We sell personal-care tools as gifts and want to add a nail clipper for hands and feet. Customers complain that thick toenails defeat their present clippers, and that these need setting up before each use.

1. Volume: 200,000 a year.
2. It cuts fingernails, and toenails up to 3 mm thick. The cut follows the curve of a nail and is at least 13 mm wide.
3. The thumb presses about 60 mm behind the edges. There, 50 N at most must give the 120 N that parts a fingernail, and 100 N at most the 300 N for a thick toenail.
4. A 100 N squeeze anywhere on the handles, with something between the edges that will not cut, leaves no lasting bend.
5. Shut, the edges lie within 0.1 mm of each other along their whole width, and do not strike.
6. At the height of the edges, nothing obstructs the opening for 5 mm behind them.
7. It is ready as picked up, with nothing to fold out, turn or unlock. It reopens by itself, whichever way up it is held.
8. It is at most 90 mm long and 18 mm wide. Open, it is at most 40 mm high over the handles, for small hands. It weighs at most 55 g.
9. It lives in damp bathrooms and must not rust. It lasts 20,000 cuts without sharpening or a broken part.
10. The thumb rests on a natural material that is warm to the touch and flush with its surroundings. The range's flower motif appears once, small, on one side, and does not stand proud.
11. It mates with no other product.

We are a metalware maker with presses, milling, turning, cold heading, moulding of plastics and metal powder, heat treatment, grinding, plating and laser cutting. Outside suppliers provide forgings, castings, springs, wood, leather, horn and standard fasteners.

The designer's answer:

**What the hand has to deliver**

The toenail sets the lever. It needs 300 N at the edges from 100 N at a thumb 60 mm behind them, so the thumb needs more than three times the edges' arm after friction and the spring. The 100 N squeeze may also come at the very tail, and that sizes the metal. A 3 mm nail needs about 3.5 mm of opening, while small hands limit the spread of the handles.

**Crossed levers, pivoted just behind the throat**

The familiar clipper has two sprung blades, a post through them and a cam lever on top. It has force enough, but its lever is lifted and turned before use, which need 7 rules out.

Two uncrossed levers joined at the tail are simpler. In 90 mm, though, the edges sit about 85 mm from that joint and the thumb only 25 mm, so 50 N gives 50 × 25/85 = 15 N. That cannot cut a nail.

I therefore cross two rigid levers on a transverse pivot, like end-cutting pliers. The pivot lies 13.5 mm behind the edges: 7.1 mm of throat, then 6.4 mm from the throat's wall to the axis, which holds the bore and a solid knuckle. The handles reach about 65 mm behind the pivot. A swing of 18° moves the edges apart by 13.5 × sin 18° = 4.2 mm, which leaves an opening of 4.1 mm because they lie a little below the pivot and cross slightly when shut. The tails move 20 mm.

**A joint that keeps two edges in line**

A fork and tongue would split the width in three and hang one whole jaw on a narrow tongue. A half lap gives each lever half the width. Its price is that the load passes from one half to the other, so the lap's inside corners carry the highest stress. They get 0.8 mm radii, and a gusset runs under the upper handle's root.

The pivot has a 4.52 mm seat pressed into the upper lever's 4.5 mm bore, and a 4.494 mm journal on which the lower lever turns. Pivots are sorted by journal to suit that lever's bore, so the clearance is at most 0.006 mm. Ground pads, 9 mm across, meet on the lap. On the far side a screw clamps a washer on the pivot's end, not on the lever, so tightening cannot pinch the joint. The total side play is 0.06 mm. A plain rivet would leave that play to the force of the closing blow.

A 100 N squeeze at the tail gives 100 × 65/13.5 = 480 N at the edges, so the pivot carries about 580 N. At the lap the tapped hole leaves 8.8 mm² of shank, hence 66 MPa in shear. Loads at one flank add up to 580 × 7.25/7.1 = 590 MPa of bending.

**Edges that pass and do not strike**

The edges are concave in plan, with a radius of about 25 mm, and 14.5 mm wide. Each is a 37° wedge between a face at 5° and a bevel at 42°. Shut, the upper edge has passed 0.06 mm behind the lower one and crossed it by 0.01 mm. The upper edge then clears the lower blade's bevel by 0.06 × cos 42° − 0.01 × sin 42° = 0.038 mm.

A post on the lower lever stops the upper handle there. It is 2.4 × 2.2 mm and stands about 9.4 mm from the pivot. An empty 100 N squeeze at the tail loads it with 100 × 65/9.4 = 690 N, or 175 MPa on the 1.8 × 2.2 mm that its rounded edges leave on top. The open stop is the front of the upper handle, which lands on the far knuckle. Neither stop needs a piece of its own.

The joint's play has to fit between the edges. At the worst corner, tilt in the bore acts on an arm of 14 mm, and the edge's slant of 0.29 adds a share of the side play. Together they move the edges by up to 0.006/5.2 × 14 + 0.03 × 0.29 = 0.025 mm. A journal 0.03 mm loose would make that 0.09 mm. Edges this close would then strike, and edges set wide enough to pass would lie up to 0.22 mm apart, where 0.1 mm is allowed.

**Levers thin enough for the pocket, stiff enough for the squeeze**

Both levers are 420 stainless at 52 HRC, which holds an edge and resists damp. With 100 N at the tail:

- The lower handle, 2 mm thick, sees 100 × 54.5/(14.5 × 2²/6) = 560 MPa at its root. At 1.5 mm it would see 1,000 MPa.
- The upper handle is 2.6 mm thick, with 2.05 mm left under the panel's pocket. That gives 100 × 52/(14.5 × 2.05²/6) = 510 MPa, without counting the rims.
- The lower jaw is 1.5 mm thick behind its blade and sees 480 × 5.4/(14.5 × 1.5²/6) = 480 MPa.

At 400,000 levers a year, with blind pockets, laps and solid knuckles, metal injection moulding suits both. Sheet cannot form the knuckles, and milling would take many cuts per lever. Moulding asks for a bore and counterbore that core the knuckles, for draft on the lugs, and for root radii. The edges stay blunt until after hardening. Then the pads, the bores, the washer's floor and both faces of each edge are ground. For its edge, each lever is held by its bore and by the face that meets the other lever at the shut stop, so the moulding's scatter there does not reach the edges.

**A spring in the space between the handles**

A coil round the pivot would take about 2.5 mm from the 10.9 mm of bearing length. The journal would shrink to about 4 mm, and the tails would shake more.

A leaf uses room that is already there. Its tail lies on a pin between two lugs, its arch bears under the upper handle, and its forked toe slides on a round ledge of the lower lever, astride the post. It is 301 strip, 0.3 mm thick, and widest at the arch, where it bends most. I estimate an opening moment of 19 N mm open and 64 N mm shut, against about 6 N mm of weight and friction. The stress at the arch should reach 600 to 700 MPa. A progressive die cuts and bends it, with inner radii of ten thicknesses. It is then stress relieved.

The spring pin is 304 stainless, headed from wire and staked at assembly.

**Wood under the thumb, a flower on the pivot**

A beech veneer lies flush in the upper handle. It is 0.5 mm thick because the pocket costs strength: 1 mm of wood would leave 1.55 mm of steel, at 900 MPa. It is laser cut and varnished, with 0.25 mm all round for swelling.

The flower sits in the pivot's head, so it needs no piece of its own. Cold heading forms the head and the pattern in the punch. The pivot is then drilled, tapped, hardened and ground.

**Bought parts**

These are an ISO 7380 M3 × 6 button-head screw and an ISO 7089 M3 washer, both stainless. The washer only keeps the lower lever on its journal.

**Order of assembly**

1. Slide the levers together sideways.
2. Oil a pivot sorted to the lower lever's bore and press it in from the flower side, until its end meets a stepped anvil on the washer's floor. The step sets the side play.
3. Add the washer, then the screw with dry thread locker.
4. Lay the spring's toe on the ledge and press its tail up between the lugs. Push the pin in under it and stake the pin.
5. Glue in the veneer last, away from hot and wet work.

**Check against the brief**

1. Volume: the processes suit 200,000 a year; not costed.
2. Nail and cut: met in size, with a 4.1 mm opening and 14.5 mm edges. A clean cut is to be tested.
3. Force: met by calculation. The thumb is 46.5 mm from the pivot. With the spring and pivot friction, a fingernail takes about 37 N and a thick toenail about 91 N. Of that, 300 × 13.5/46.5 = 87 N is leverage; reaching 100 N would take a friction coefficient near 0.6.
4. Squeeze: to be tested. With the load in the middle, the levers' plain sections reach 560 MPa, but with the load at one end of the edge I estimate up to 1,100 MPa in the lap's corners, against a yield near 1,200 MPa. A stress analysis must settle their radii and the gusset before tooling.
5. Shut edges: met at the drawn sizes, unloaded; not shown with grinding errors or flex. The edge lines are √(0.06² + 0.01²) = 0.061 mm apart, and at most 0.061 + 0.025 = 0.086 mm with the joint's play. The upper edge keeps at least 0.038 − 0.025 = 0.013 mm from the lower blade's bevel. Crossing 0.013/sin 42° = 0.019 mm further would use that up, so the flex at the post in an empty squeeze must be worked out.
6. Free opening: met, about 7 mm.
7. Ready to use: met, with nothing to set up. Reopening in every position is to be tested.
8. Size and mass: met, at 80 mm long, 14.9 mm wide over the screw, about 35 mm high and 47 g.
9. Rust and life: to be tested, with finished levers in damp, and 20,000 cuts for wear and cracks.
10. Materials and motif: met, but warmth is to be tested. The veneer is flush and the flower lies 0.2 mm below the flank. Whether 0.5 mm of beech on steel feels warm must be tried; thicker wood needs a thicker handle.
11. Other products: met, as it mates with none.

Some weak spots remain. A thumb only 55 mm behind the edges needs just over 100 N for the thick toenail. The shut edges leave only 0.013 mm for the grinding errors of both levers, so every edge is gauged from its bore; wear in the joint draws on the same 0.013 mm. If they need more, the journal's clearance or the side play must shrink. Any dish left in the washer adds to the scatter of the side play. This is a tool for a thumb; a whole-hand squeeze towards 200 N would bend it. Need 4 asks for 100 N; bearing 200 N would take a stronger lap, pivot and handles.

design.py (build123d, millimetres) builds the pieces and their assembly, and ends with product, the parts list, where each made piece names the folder of its shop programs. Its other words: bodies: what moves as one, the first standing still; joins: how the copies of a body hold; joints: a tree, each at 0 in the pose drawn; lifted: off the floor for this move; flexible: thin and springy; stops: copies that meet at the end of a range; springs: their two ends; order: each copy with the way it comes from, and how far; show: about six seconds of the product at work; set: formed after fitting; yearly: how many are made in a year; spec: the ratings, loads, sizes and flows of such a product; turn: leaves its place by turning.

FILE: design.py
"""Side-pivot nail clipper: two crossed levers in a half lap, a leaf spring and a wood inlay."""
from math import cos, radians, sin, sqrt, tan

from build123d import *


# Both levers have their origin on the pivot: x toward the tails, y along the pivot.
WIDTH = 14.5
SIDE = WIDTH / 2
FRONT, BACK = -16, 70  # the side profiles run past nose and tail
OPEN = 21.5  # slope of the upper handle
STROKE = 18  # degrees from open to shut
RISE = OPEN - STROKE
DRAFT = 1
SOFT_R = 0.3  # softened edges and small roots
CORNER_R = 0.8  # where a lap's step meets the flank

# Blades, shut
REACH, EDGE_Z, EDGE_R = 13.5, -0.8, 25
EDGE_OFFSET, EDGE_CROSS = 0.06, 0.01  # the upper edge passes behind the lower one and clears its bevel by more than the joint's play
RELIEF, NOSE, BEVEL = 5, 29, 42  # ground face, nose and ground inner face, from upright
LAND, BLADE_H = 1.9, 4
WHEEL_X = -REACH - EDGE_R  # centre of the concave edges

# Joint
THROAT_X, THROAT_R = -6.4, 1.8
LAP_GAP = 0.3  # room for two moulded faces
LAP_R = 0.8  # in the lap's corners, where jaws and handles leave their knuckles
PAD_R = 4.5  # ground thrust pads on the lap faces
PLAY = 0.03  # between the pads, and again under the washer
LAP_FRONT, LAP_REAR = -7.5, 12
RIB_TOP, RIB_REAR, RIB_R = -1.4, -2.2, 5.1  # the lower jaw's back wraps under the other knuckle
STOP_X = 4.7  # the upper handle's front face, which lands on the far knuckle as the open stop
BORE, BORE_CHAMFER = 4.5, 0.25
RECESS_D = 6.8
WASHER_RECESS_D, RECESS_DEPTH = 7.3, 1.8  # the screw's dome stands a little proud of the far flank
FLOOR_R, RUN_OUT = 3.25, 0.2  # the washer's ground floor, and the depth of the wheel's run-out round it

# Upper lever
JAW_SLOPE = 6.5  # between the jaw's floor and the handle
JAW_UNDER, JAW_FLOOR = -5.4, -3.9
CHEEK_X, CHEEK_R, BROW_R, ROOT_R = 6.2, 3.5, 4.1, 1.6
GRIP_UNDER, GRIP_EDGE, GRIP_TOP = 3.5, 5.2, 6.1
GUSSET_Y, GUSSET_W, GUSSET_H, GUSSET_END = -6.2, 4.6, 0.9, 22  # under the handle's root
LUG_R, LUG_OUT = 2, 6

# Outlines from above: near front corner, middle of a side, tail tip, middle of the tail,
# far tail corner, far front corner; a third number is the corner's radius.
PLATE = [(1, -SIDE), (30, SIDE), (67.2, -SIDE, 1.6), (61.6, 0), (54.3, SIDE, 4), (1, SIDE)]
GRIP = [(FRONT, -SIDE), (30, SIDE), (66.6, -SIDE, 1.6), (61.2, 0), (54, SIDE, 4), (FRONT, SIDE)]
CROWN = [(FRONT, -6.3), (30, 5.5), (60.4, -3.6, 1.1), (57.5, 0.3), (52.9, 4.4, 3), (FRONT, 6.3)]
POCKET = [(4.8, -5.7, 1.2), (30, 5.2), (59.8, -3.3, 0.9), (57.2, 0.2), (52.8, 4.1, 2.7), (13.1, 5.6, 2.5)]
INLAY_GAP = 0.25  # room for the wood to swell
POCKET_R = 0.2
INLAY_T, GLUE = 0.5, 0.05  # a veneer, so that the handle keeps its strength

# Lower lever
PLATE_UNDER, PLATE_T = -5.8, 2
PLATE_MID, PLATE_TOP = PLATE_UNDER + PLATE_T / 2, PLATE_UNDER + PLATE_T
HEAD_TOP, HEAD_SLOPE, HEAD_T, HEAD_CHAMFER = 6.3, 7.5, 2.4, 0.8
SHOULDER_X, SHOULDER_R = -5.2, 7.4  # clears the other lever's brow
SCOOP = [(4.9, -5.2), (5.9, -4.6), (6.7, PLATE_TOP)]  # clears the other lever's cheek; its tip is blunt to fill
HUB_R, ROOF_X, ROOF_R, COVE_R = 5.4, -10, 3, 0.6
CHIN_X, CHIN_Z, CHIN_R = 0.4, -0.6, RIB_R - 0.5  # clears the lower jaw's back
LEDGE_R, LEDGE_LEAN, LEDGE_ROOT_R = 0.8, 6, 1
POST_X, POST_L, POST_W = 8, 2.4, 2.2  # the shut stop, on which the upper handle lands

# Leaf spring, in the upper lever's frame
LEAF_T, LEAF_R = 0.3, 3
ARCH_X = 28  # where it bears under the handle
ARM_L, ARM_SLOPE = 16.5, 21.5
TOE_L, TOE_SLOPE = 2.7, -10
TOE_OVER = 0.9  # the toe's reach past its seat
PIN_AT, TAIL_L, TAIL_SLOPE = 4.4, 7.6, -15  # the tail lies on the pin
TOE_W, ARCH_W, NECK_W, TAIL_W = 7, 13, 9, 11  # widest where it bends most; the lugs stand in its neck
WIDEN_X, NECK_PLAY, NOTCH_R = 16, 0.25, 0.6
FORK_X, FORK_W = 13, POST_W + 0.6  # the toe straddles the post
LUG_IN = NECK_W / 2 + NECK_PLAY
PRELOAD = 4.5  # degrees that the arch is bent further than it sits

# Pivot
ROSE_D, ROSE_T, ROSE_EDGE_R = 6.6, 1.4, 0.25
PETALS, PETAL_AT, PETAL_L, PETAL_W, PETAL_DEPTH = 12, 1.85, 2, 0.65, 0.2
TIP_AT, TIP_L, TIP_W, WREATH_R, WREATH_W = 2.5, 0.7, 0.3, 2.9, 0.15  # short petals between the long ones, and a ring round them
BUD_R, BUD_H, BUD_RING_R = 0.7, 0.4, 1
SEAT_D, JOURNAL_D = BORE + 0.02, BORE - 0.006  # pressed into one lever, running in the other; sorted to its bore
STACK = WIDTH - 2 * RECESS_DEPTH
PIVOT_END = STACK / 2 + PLAY  # where the washer seats
SEAT_L, PIVOT_L = 5, 11.1  # the head stays clear of its floor, so no length sets the play
LEAD_IN, END_CHAMFER, NECK_R = 0.5, 0.2, 0.2  # cone ahead of the seat; the radius under the head
THREAD, PITCH, THREAD_L = 3, 0.5, 6.5  # M3 x 0.5 for the ISO 7380 screw
MOUTH_D, MOUTH_L = 3.2, 0.6  # with the washer, room for the two pitches of its run-out
TAP_DRILL, DRILL_L = THREAD - PITCH, THREAD_L + 3 * PITCH
SCREW_L, SCREW_HEAD_D, SCREW_HEAD_H, SCREW_KEY = 6, 5.7, 1.65, 2  # ISO 7380 M3x6
SCREW_RIM, SCREW_FLAT_D, SCREW_SOCKET = 0.25, 2.6, 1.1
WASHER_BORE, WASHER_D, WASHER_T = 3.2, 7, 0.5  # ISO 7089 M3, A2 stainless, 200 HV

# Spring pin
PIN_SINK_D, PIN_FLARE_D = 2.4, 2.2
PIN_HOLE, PIN_D, PIN_HEAD_D, PIN_HEAD_H = 1.9, 1.8, 3, 0.6
PIN_L = 2 * LUG_OUT - (PIN_SINK_D - PIN_FLARE_D) / 2

LIE = 2.1
PIVOT_Z = 8.2
HAND_N, NAIL_N = 100, 120  # the hardest squeeze, and the force that parts a fingernail


def slope(angle):
    return tan(radians(angle))


def polar(length, angle):
    return Vector(length * cos(radians(angle)), length * sin(radians(angle)))


def on_line(x, point, angle):
    """The point at x on the line through point at that angle."""
    px, pz = tuple(point)[:2]
    return x, pz + (x - px) * slope(angle)


# Centres of the spring's two bends and of its pin, the tip of its toe, and the centre of its seat on the lower lever
ARCH = Vector(ARCH_X, GRIP_UNDER - LEAF_T - LEAF_R)
HEEL = ARCH + polar(2 * LEAF_R + LEAF_T, 90 + ARM_SLOPE) - polar(ARM_L, ARM_SLOPE)
PIN = ARCH + polar(LEAF_R - PIN_D / 2, 90 + TAIL_SLOPE) + polar(PIN_AT, TAIL_SLOPE)
TOE = HEEL - polar(LEAF_R + LEAF_T, 90 + TOE_SLOPE) - polar(TOE_L, TOE_SLOPE)
LEDGE = (TOE + polar(TOE_OVER, TOE_SLOPE) - polar(LEDGE_R, 90 + TOE_SLOPE)).rotate(Axis.Z, OPEN)

# Half of the spring from above, from toe to tail
NECK_FRONT, NECK_REAR = PIN.X - LUG_R - NECK_PLAY, PIN.X + LUG_R + NECK_PLAY
LEAF_PLAN = [(0, TOE_W / 2), (WIDEN_X, TOE_W / 2), (ARCH_X - 1, ARCH_W / 2), (NECK_FRONT, ARCH_W / 2, SOFT_R),
             (NECK_FRONT, NECK_W / 2, NOTCH_R), (NECK_REAR, NECK_W / 2, NOTCH_R), (NECK_REAR, TAIL_W / 2, SOFT_R), (BACK, TAIL_W / 2)]

UPPER_EDGE = Vector(-REACH, EDGE_Z)
LOWER_EDGE = UPPER_EDGE + (-EDGE_OFFSET, EDGE_CROSS)
WHEEL = Axis((WHEEL_X, 0, 0), (0, 0, 1))


def profile(*corners):
    """A polygon of (x, y) or, rounded, (x, y, radius)."""
    with BuildSketch() as shape:
        with BuildLine():
            Polyline([c[:2] for c in corners], close=True)
        make_face()
        for x, y, radius in (c for c in corners if len(c) == 3):
            fillet(shape.vertices().sort_by_distance((x, y, 0))[0], radius)
    return shape.sketch


def outline(points):
    """A handle-shaped outline with a slanted, bowed tail."""
    near, (x, y), tip, tail, corner, far = (p[:2] for p in points)
    with BuildSketch() as shape:
        with BuildLine():
            for start, middle, end in (near, (x, -y), tip), (corner, (x, y), far):
                if start[1] == end[1]:
                    Line(start, end)
                else:
                    ThreePointArc(start, middle, end)
            ThreePointArc(tip, tail, corner)
            Line(far, near)
        make_face()
        for x, y, radius in (p for p in points if len(p) == 3):
            fillet(shape.vertices().sort_by_distance((x, y, 0))[0], radius)
    return shape.sketch


def step_corner(x, way):
    """What is rounded off where a step at x meets the far flank (way 1) or the near one (-1)."""
    with BuildSketch() as shape:
        with Locations((x, way * SIDE)):
            Rectangle(2 * CORNER_R, 2 * CORNER_R)
        with Locations((x + way * CORNER_R, way * (SIDE - CORNER_R))):
            Circle(CORNER_R, mode=Mode.SUBTRACT)
    return shape.sketch


def blade_section(edge, way, stock):
    """The wedge from a cutting edge up (way 1) or down (-1) to its jaw. Stock on the bevel runs out along the land."""
    x, z, root = edge.X, edge.Y, edge.Y + way * BLADE_H
    run_out = [(x + stock / cos(radians(BEVEL)), z), (x + LAND * slope(BEVEL), z + way * LAND)] if stock else [(x, z)]
    return profile(*run_out, (x + BLADE_H * slope(BEVEL), root), (FRONT, root), (FRONT, z))


def nose_section(edge, way, stock):
    """The hollow in front of a blade. Stock leaves the edge blunt for hardening."""
    blunt = 2 * stock
    land = LAND - blunt / (slope(NOSE) - slope(RELIEF))
    x, z = edge.X - blunt, edge.Y
    crease = (x + land * slope(RELIEF), z + way * land)
    end = (crease[0] + BLADE_H * 1.5 * slope(NOSE), crease[1] + way * BLADE_H * 1.5)
    return profile((x, z), crease, end, (WHEEL_X, end[1]), (WHEEL_X, z))


def upper_lap():
    """The room in the upper lever's far half for the other knuckle."""
    top, rear = (-sqrt(RIB_R**2 - RIB_TOP**2), RIB_TOP), (RIB_REAR, -sqrt(RIB_R**2 - RIB_REAR**2))
    with BuildPart() as lap:
        with BuildSketch(Plane.XZ.offset(LAP_GAP / 2)) as room:
            with BuildLine():
                RadiusArc(rear, top, RIB_R)
                Polyline(rear, (RIB_REAR, -WIDTH), (LAP_REAR, -WIDTH), (LAP_REAR, GRIP_UNDER), (STOP_X, GRIP_UNDER),
                         (STOP_X, WIDTH), (LAP_FRONT, WIDTH), (LAP_FRONT, RIB_TOP), top)
            make_face()
            fillet([room.vertices().sort_by_distance((*p, 0))[0] for p in (top, rear, (STOP_X, GRIP_UNDER))], SOFT_R)
        extrude(amount=WIDTH, dir=(0, 1, 0))
        fillet(lap.faces().sort_by(Axis.Y)[0].edges(), LAP_R)
    return lap.part


def lower_lap():
    """The room in the lower lever's near half for the other knuckle and the spring."""
    roof = on_line(ROOF_X, (0, HEAD_TOP - HEAD_T), HEAD_SLOPE)
    with BuildPart() as lap:
        with BuildSketch(Plane.XZ.offset(-LAP_GAP / 2)) as room:
            add(profile((SHOULDER_X, WIDTH), (LAP_REAR, WIDTH), (LAP_REAR, -WIDTH), (ROOF_X, -WIDTH), roof,
                        on_line(SHOULDER_X, roof, HEAD_SLOPE)))
            Circle(SHOULDER_R)
            fillet(room.vertices().sort_by_distance((THROAT_X, roof[1], 0))[0], COVE_R)
        extrude(amount=WIDTH, dir=(0, -1, 0))
        fillet(lap.faces().sort_by(Axis.Y)[-1].edges(), LAP_R)
    return lap.part


def make_upper_lever(stock=0):
    """Upper handle, near knuckle and lower jaw, with the handle level. Stock is left for grinding."""
    shut, jaw = Plane.XZ.rotated((0, RISE, 0)), Plane.XZ.rotated((0, JAW_SLOPE, 0))
    under, top = polar(GRIP_UNDER, 90 + JAW_SLOPE), polar(GRIP_TOP, 90 + JAW_SLOPE)
    with BuildPart() as grip:
        with BuildSketch(Plane.XY.offset(GRIP_EDGE)) as rim:
            add(outline(GRIP))
        with BuildSketch(Plane.XY.offset(GRIP_TOP)):
            add(outline(CROWN))
        loft(ruled=True)
        extrude(rim.sketch, WIDTH, dir=(0, 0, -1))
        fillet(grip.edges().filter_by_position(Axis.Z, GRIP_EDGE - 0.01, GRIP_EDGE + 0.01), SOFT_R)
    with BuildPart() as lugs:
        with BuildSketch(Plane.XZ):
            with BuildLine():
                arc = CenterArc(PIN, LUG_R, 180 + DRAFT, 180 - 2 * DRAFT)
                flare = (GRIP_UNDER - (arc @ 0).Y) * slope(DRAFT)
                Polyline(arc @ 0, ((arc @ 0).X - flare, GRIP_UNDER), ((arc @ 1).X + flare, GRIP_UNDER), arc @ 1)
            make_face()
        extrude(amount=SIDE, both=True)
        with BuildSketch(Plane.YZ):
            with Locations([(way * (LUG_IN + LUG_OUT) / 2, GRIP_UNDER) for way in (-1, 1)]):
                Trapezoid(LUG_OUT - LUG_IN, 3 * LUG_R, 90 - DRAFT, rotation=180, align=(Align.CENTER, Align.MIN))
        extrude(amount=BACK, mode=Mode.INTERSECT)
        if not stock:  # drilled after moulding
            with Locations(Plane.XZ.offset(LUG_OUT) * Pos(PIN)):
                CounterSinkHole(PIN_HOLE / 2, PIN_SINK_D / 2, counter_sink_angle=90)
    with BuildPart() as pocket:
        with BuildSketch(Plane.XY.offset(GRIP_TOP)):
            add(outline(POCKET))
        extrude(amount=INLAY_T + GLUE, both=True)
        fillet(pocket.faces().sort_by(Axis.Z)[0].edges(), POCKET_R)
    with BuildPart() as lever:
        with BuildSketch(jaw):
            add(profile((FRONT, JAW_UNDER), (CHEEK_X, JAW_UNDER, CHEEK_R), (*on_line(CHEEK_X, under, JAW_SLOPE), ROOT_R),
                        on_line(BACK, under, JAW_SLOPE), on_line(BACK, top, JAW_SLOPE),
                        (*on_line(THROAT_X, top, JAW_SLOPE), BROW_R), (THROAT_X, JAW_FLOOR, THROAT_R), (FRONT, JAW_FLOOR)))
        extrude(amount=SIDE + 1, both=True)
        with BuildSketch(shut):
            add(blade_section(LOWER_EDGE, -1, stock))
        revolve(axis=WHEEL.located(Rot(0, RISE, 0)))
        with BuildSketch(shut):
            add(nose_section(LOWER_EDGE, -1, stock))
        revolve(axis=WHEEL.located(Rot(0, RISE, 0)), mode=Mode.SUBTRACT)
        add(grip, mode=Mode.INTERSECT)
        add(lugs)
        underside = lever.faces().sort_by_distance((ARCH_X, 0, 0))[0]
        fillet([edge for root in underside.inner_wires() for edge in root.edges()], SOFT_R)
        add(upper_lap(), mode=Mode.SUBTRACT)
        with BuildSketch(Plane.XY.offset(GRIP_UNDER)):
            add(step_corner(STOP_X, 1))
        extrude(amount=GRIP_TOP, mode=Mode.SUBTRACT)
        with BuildSketch(jaw.offset(-GUSSET_Y)):
            root = on_line(CHEEK_X, under, JAW_SLOPE)[1] - GUSSET_H
            add(profile((0, 0), (CHEEK_X, 0), (CHEEK_X, root, LAP_R), on_line(GUSSET_END, under, JAW_SLOPE), (0, GRIP_EDGE)))
        extrude(amount=GUSSET_W, dir=(0, 1, 0))
        with BuildSketch(Plane.XZ.offset(PLAY / 2 - stock)):
            Circle(PAD_R)
        extrude(amount=LAP_GAP + stock)
        add(pocket, mode=Mode.SUBTRACT)
        with Locations(Plane.XZ.offset(SIDE)):
            CounterBoreHole(BORE / 2 - stock, RECESS_D / 2, RECESS_DEPTH)
        with Locations(Plane.XZ.offset(STACK / 2)):
            CounterSinkHole(BORE / 2 - stock, BORE / 2 + BORE_CHAMFER, counter_sink_angle=90)
    return lever.part


def make_lower_lever(stock=0):
    """Lower handle, far knuckle and upper jaw. Stock is left for grinding."""
    top, roof = (0, HEAD_TOP), (0, HEAD_TOP - HEAD_T)
    stop = polar(STOP_X, OPEN)
    stop_x = (STOP_X / cos(radians(OPEN)) - HEAD_TOP * slope(OPEN)) / (1 + slope(HEAD_SLOPE) * slope(OPEN))
    shut = polar(GRIP_UNDER, 90 + RISE), RISE
    with BuildPart() as plate:
        with BuildSketch(Plane.XY.offset(PLATE_UNDER)):
            add(outline(PLATE))
        extrude(amount=PLATE_T, dir=(0, 0, 1))
        fillet(plate.edges().filter_by(Plane.XY), SOFT_R)
        with BuildSketch(Plane.XZ.offset(-LAP_GAP / 2)):
            with BuildLine():
                ThreePointArc(*SCOOP)
                Polyline(SCOOP[0], (SCOOP[0][0], -WIDTH), (FRONT, -WIDTH), (FRONT, PLATE_TOP), SCOOP[2])
            make_face()
        extrude(amount=WIDTH, dir=(0, -1, 0), mode=Mode.SUBTRACT)
    with BuildPart() as lever:
        with BuildSketch(Plane.XZ) as side:
            add(profile(on_line(FRONT, roof, HEAD_SLOPE), (*on_line(THROAT_X, roof, HEAD_SLOPE), ROOF_R),
                        (THROAT_X, PLATE_UNDER), (LEDGE.X, PLATE_UNDER), (LEDGE.X, LEDGE.Y), (stop.X, LEDGE.Y),
                        (stop.X, stop.Y), on_line(stop_x, top, HEAD_SLOPE), on_line(FRONT, top, HEAD_SLOPE)))
            Circle(HUB_R)
            with Locations((CHIN_X, CHIN_Z)):
                Rectangle(WIDTH, WIDTH, align=Align.MAX, mode=Mode.SUBTRACT)
            Circle(CHIN_R)
            fillet([side.vertices().sort_by_distance(p)[0] for p in ((HUB_R, 0, 0), (-CHIN_R, CHIN_Z, 0))], COVE_R)
        extrude(amount=SIDE, both=True)
        chamfer(lever.faces().sort_by_distance((THROAT_X, 0, WIDTH))[0].edges().filter_by(Plane.XZ), HEAD_CHAMFER)
        with BuildSketch(Plane.XZ):
            add(blade_section(UPPER_EDGE, 1, stock))
        revolve(axis=WHEEL)
        with BuildSketch(Plane.XZ):
            add(nose_section(UPPER_EDGE, 1, stock))
        revolve(axis=WHEEL, mode=Mode.SUBTRACT)
        Box(-2 * FRONT, WIDTH, 2 * WIDTH, mode=Mode.INTERSECT)
        fillet(lever.edges().sort_by_distance((-REACH, 0, HEAD_TOP))[:3], COVE_R)
        add(lower_lap(), mode=Mode.SUBTRACT)
        with BuildSketch():
            add(step_corner(SHOULDER_X, -1))
        extrude(amount=HEAD_TOP, mode=Mode.SUBTRACT)
        with BuildSketch(Plane.XY.rotated((0, -OPEN, 0)).offset(GRIP_UNDER - COVE_R)):  # the open stop clears the other lap's radius
            with Locations((STOP_X, LAP_GAP / 2)):
                RegularPolygon(LAP_R, 4)
        extrude(amount=HEAD_TOP, mode=Mode.SUBTRACT)
        add(plate)
        with BuildSketch(Plane.XZ.offset(TOE_W / 2)):
            front, rear = LEDGE + polar(LEDGE_R, 180 - LEDGE_LEAN), LEDGE + polar(LEDGE_R, LEDGE_LEAN)
            spread = (rear.Y - PLATE_TOP) * slope(LEDGE_LEAN)
            add(profile((front.X - spread, PLATE_MID), (LAP_REAR, PLATE_MID), (LAP_REAR, PLATE_TOP),
                        (rear.X + spread, PLATE_TOP, LEDGE_ROOT_R), (rear.X, rear.Y), (front.X, front.Y), (front.X - spread, PLATE_TOP)))
            with Locations(LEDGE):
                Circle(LEDGE_R)
        extrude(amount=TOE_W / 2 + SIDE, dir=(0, 1, 0))
        with BuildSketch(Plane.XZ):
            add(profile((POST_X, PLATE_MID), (LAP_REAR, PLATE_MID), (LAP_REAR, PLATE_TOP), (POST_X + POST_L, PLATE_TOP, LEDGE_ROOT_R),
                        (*on_line(POST_X + POST_L, *shut), SOFT_R), (*on_line(POST_X, *shut), SOFT_R)))
        extrude(amount=POST_W / 2, both=True)
        with BuildSketch(Plane.ZX.offset(PLAY / 2 - stock)):
            Circle(PAD_R)
        extrude(amount=LAP_GAP + stock)
        with Locations(Plane.ZX.offset(SIDE)):
            CounterBoreHole(BORE / 2 - stock, WASHER_RECESS_D / 2, RECESS_DEPTH - stock)
        with BuildSketch(Plane.ZX.offset(STACK / 2 - RUN_OUT)):
            Circle(WASHER_RECESS_D / 2)
            Circle(FLOOR_R, mode=Mode.SUBTRACT)
        extrude(amount=RECESS_DEPTH, mode=Mode.SUBTRACT)
        if not stock:  # ground with the bore
            with Locations(Plane.XZ.offset(-PLAY / 2)):
                CounterSinkHole(BORE / 2, BORE / 2 + BORE_CHAMFER, counter_sink_angle=90)
    return lever.part


def make_inlay():
    with BuildPart() as inlay:
        with BuildSketch():
            add(outline(POCKET))
            offset(amount=-INLAY_GAP)
        extrude(amount=INLAY_T, dir=(0, 0, 1))
    return inlay.part

def make_leaf_spring():
    """The tail lies on the pin, the arch bears under the upper handle, the toe on the lower lever's ledge."""
    with BuildPart() as leaf:
        with BuildSketch(Plane.XZ):
            with BuildLine():
                ends = []
                for t in 0, LEAF_T:  # underside, then top
                    heel = CenterArc(HEEL, LEAF_R + LEAF_T - t, TOE_SLOPE - 90, ARM_SLOPE - TOE_SLOPE)
                    arch = CenterArc(ARCH, LEAF_R + t, 90 + TAIL_SLOPE, ARM_SLOPE - TAIL_SLOPE)
                    toe = PolarLine(heel @ 0, TOE_L, 180 + TOE_SLOPE)
                    tail = PolarLine(arch @ 0, TAIL_L, TAIL_SLOPE)
                    Line(heel @ 1, arch @ 1)
                    ends.append((toe @ 1, tail @ 1))
                for under, over in zip(*ends):
                    Line(under, over)
            make_face()
        extrude(amount=ARCH_W, both=True)
        with BuildSketch():
            add(profile(*[(x, -y, *radius) for x, y, *radius in LEAF_PLAN], *LEAF_PLAN[::-1]))
            SlotOverall(2 * FORK_X, FORK_W, mode=Mode.SUBTRACT)
        extrude(amount=WIDTH, both=True, mode=Mode.INTERSECT)
    return leaf.part


def flower():
    """The petals that are sunk into the pivot's head."""
    with BuildSketch() as shape:
        Circle(WREATH_R)
        Circle(WREATH_R - WREATH_W, mode=Mode.SUBTRACT)
        with PolarLocations(PETAL_AT, PETALS):
            Ellipse(PETAL_L / 2, PETAL_W / 2)
        with PolarLocations(TIP_AT, PETALS, start_angle=180 / PETALS):
            Ellipse(TIP_L / 2, TIP_W / 2)
        Circle(BUD_RING_R)
    return shape.sketch

def make_pivot():
    """The head stands on z = 0. The seat is pressed into the upper lever; the lower lever turns on the journal.
    The screw clamps the washer on the shank's end, so it can't pinch the levers."""
    journal, seat = JOURNAL_D / 2, SEAT_D / 2
    with BuildPart() as pivot:
        with BuildSketch(Plane.XZ):
            add(profile((0, -PIVOT_L), (journal - END_CHAMFER, -PIVOT_L), (journal, END_CHAMFER - PIVOT_L),
                        (journal, -SEAT_L - LEAD_IN), (seat, -SEAT_L), (seat, 0, NECK_R),
                        (ROSE_D / 2, 0, ROSE_EDGE_R), (ROSE_D / 2, ROSE_T, ROSE_EDGE_R), (0, ROSE_T)))
        revolve()
        with BuildSketch(Plane.XY.offset(ROSE_T)):
            add(flower())
        extrude(amount=-PETAL_DEPTH, mode=Mode.SUBTRACT)
        with BuildSketch(Plane.XZ * Pos(0, ROSE_T - PETAL_DEPTH)):
            with BuildLine():
                dome = TangentArc((0, 0), (BUD_R, -BUD_H), tangent=(1, 0))
                Polyline(dome @ 1, (BUD_RING_R, PETAL_DEPTH), (0, PETAL_DEPTH), dome @ 0)
            make_face()
        revolve(mode=Mode.SUBTRACT)
        with BuildSketch(Plane.XZ * Pos(0, -PIVOT_L)):
            add(profile((0, 0), (MOUTH_D / 2, 0), (MOUTH_D / 2, MOUTH_L), (THREAD / 2, MOUTH_L), (THREAD / 2, THREAD_L),
                        (TAP_DRILL / 2, THREAD_L), (TAP_DRILL / 2, DRILL_L), (0, DRILL_L + 0.3 * TAP_DRILL)))
        revolve(mode=Mode.SUBTRACT)
    return pivot.part


def make_spring_pin():
    """As staked: the head stands on z = 0, and the tail is spread into the near lug's countersink."""
    shank, flare = PIN_D / 2, PIN_FLARE_D / 2
    with BuildPart() as pin:
        with BuildSketch(Plane.XZ):
            add(profile((0, -PIN_L), (flare, -PIN_L), (shank, flare - shank - PIN_L), (shank, 0), (PIN_HEAD_D / 2, 0),
                        (PIN_HEAD_D / 2, PIN_HEAD_H, SOFT_R), (0, PIN_HEAD_H)))
        revolve()
    return pin.part


def make_pivot_screw():
    with BuildPart() as screw:
        with BuildSketch(Plane.XZ):
            with BuildLine():
                rim, flat = (SCREW_HEAD_D / 2, SCREW_RIM), (SCREW_FLAT_D / 2, SCREW_HEAD_H)
                Polyline(flat, (0, SCREW_HEAD_H), (0, -SCREW_L), (THREAD / 2, -SCREW_L), (THREAD / 2, 0), (rim[0], 0), rim)
                RadiusArc(flat, rim, THREAD)
            make_face()
        revolve()
        with BuildSketch(Plane.XY.offset(SCREW_HEAD_H)):
            RegularPolygon(SCREW_KEY / 2, 6, major_radius=False)
        extrude(amount=-SCREW_SOCKET, mode=Mode.SUBTRACT)
    return screw.part


def make_thrust_washer():
    with BuildPart() as washer:
        with BuildSketch():
            Circle(WASHER_D / 2)
            Circle(WASHER_BORE / 2, mode=Mode.SUBTRACT)
        extrude(amount=WASHER_T)
    return washer.part


LOWER = Location((0, 0, PIVOT_Z), (0, LIE, 0))
UPPER = LOWER * Rot(0, -OPEN, 0)


def on_upper(x, z):
    """A point of the upper lever's middle plane, in the product."""
    return list((UPPER * Pos(x, 0, z)).position)


if __name__ == "__main__":
    assembly = Compound(children=[
        LOWER * make_lower_lever(),  # Lower lever-1
        UPPER * make_upper_lever(),  # Upper lever-1
        UPPER * Location((0, 0, GRIP_TOP - INLAY_T)) * make_inlay(),  # Inlay-1
        UPPER * make_leaf_spring(),  # Leaf spring-1
        UPPER * Location((PIN.X, LUG_OUT, PIN.Y), (-90, 0, 0)) * make_spring_pin(),  # Spring pin-1
        UPPER * Location((0, PIVOT_END - PIVOT_L, 0), (90, 0, 0)) * make_pivot(),  # Pivot-1
        UPPER * Location((0, PIVOT_END, 0), (-90, 0, 0)) * make_thrust_washer(),  # Thrust washer-1
        UPPER * Location((0, PIVOT_END + WASHER_T, 0), (-90, 0, 0)) * make_pivot_screw(),  # Pivot screw-1
    ])

product = {
    "name": "Side-pivot nail clipper with wood inlay",
    "yearly": 200000,
    "pieces": {
        "Lower lever": {"folder": "lower_lever", "material": "stainless steel 420", "finish": "stainless steel"},
        "Upper lever": {"folder": "upper_lever", "material": "stainless steel 420", "finish": "stainless steel"},
        "Inlay": {"folder": "inlay", "material": "beech", "finish": "beech"},
        "Leaf spring": {"folder": "leaf_spring", "material": "stainless spring steel 301", "finish": "stainless steel", "flexible": True},
        "Spring pin": {"folder": "spring_pin", "material": "stainless steel 304", "finish": "stainless steel", "set": True},
        "Pivot": {"folder": "pivot", "material": "stainless steel 420", "finish": "steel",
                  "threads": [{"male": False, "d": THREAD, "pitch": PITCH, "from": [0, 0, MOUTH_L - PIVOT_L], "to": [0, 0, THREAD_L - PIVOT_L]}]},
        "Thrust washer": {"bought": "ISO7089 M3", "material": "stainless steel 304", "finish": "stainless steel"},
        "Pivot screw": {"bought": "ISO7380 M3x6", "material": "stainless steel 304", "finish": "stainless steel"},
    },
    "bodies": {"lower": ["Lower lever-1"],
               "upper": ["Upper lever-1", "Inlay-1", "Leaf spring-1", "Spring pin-1", "Pivot-1", "Thrust washer-1", "Pivot screw-1"]},
    "joins": [["Inlay-1", "Upper lever-1", "glue"], ["Spring pin-1", "Upper lever-1", "stake"], ["Pivot-1", "Upper lever-1", "press"],
              ["Pivot screw-1", "Pivot-1", "glue"]],  # a dry patch of thread locker on the screw
    "joints": [{"name": "squeeze", "type": "hinge", "on": "lower", "moves": "upper",
                "at": [0, 0, PIVOT_Z], "axis": [0, 1, 0], "range": [0, STROKE], "lifted": True}],
    # Open, the upper handle's front lands on the far knuckle; shut, its underside lands on the post
    "stops": [{"joint": "squeeze", "at": at, "between": ["Upper lever-1", "Lower lever-1"]} for at in (0, STROKE)],
    # The leaf bends over its arch, and its toe slides on the ledge
    "springs": [{"copy": "Leaf spring-1", "from": ["upper", on_upper(PIN.X, PIN.Y + PIN_D / 2)], "to": ["lower", on_upper(TOE.X, TOE.Y)]}],
    "order": [
        {"put": ["Upper lever-1"]},
        {"put": ["Lower lever-1"], "from": [0, 1, 0], "travel": 20},
        # Oiled, and pressed through the pair until its end meets a stepped anvil on the washer's ground floor: the step sets the side play
        {"put": ["Pivot-1"], "from": [0, -1, 0], "travel": 15},
        # The washer's rounded side faces the lever; the screw's head presses it flat
        {"put": ["Thrust washer-1"], "from": [0, 1, 0], "travel": 10},
        {"put": ["Pivot screw-1"], "from": [0, 1, 0], "travel": 10},
        # The spring's toe is laid on the ledge, and its tail is pressed up between the lugs for the pin to pass under it
        {"put": ["Leaf spring-1"], "turn": {"at": list((LOWER * Pos(LEDGE.X, 0, LEDGE.Y)).position), "axis": [0, 1, 0], "angle": 15},
         "from": [1, 0, slope(OPEN) / 2], "travel": 60},
        {"put": ["Spring pin-1"], "from": [0, 1, 0], "travel": 15},
        {"put": ["Inlay-1"], "from": [-slope(OPEN), 0, 1], "travel": 10},
    ],
    "show": [{"move": {"squeeze": at}, "seconds": 1} for at in (STROKE, 0) * 3],
    "spec": {"size": [80, 15, None], "grams": 47, "loads": [{"joint": "squeeze", "newtons": HAND_N}],
             "work": [{"drive": "squeeze", "by": "hand", "out": "squeeze", "travel": STROKE, "newtons": NAIL_N * REACH}]},
}
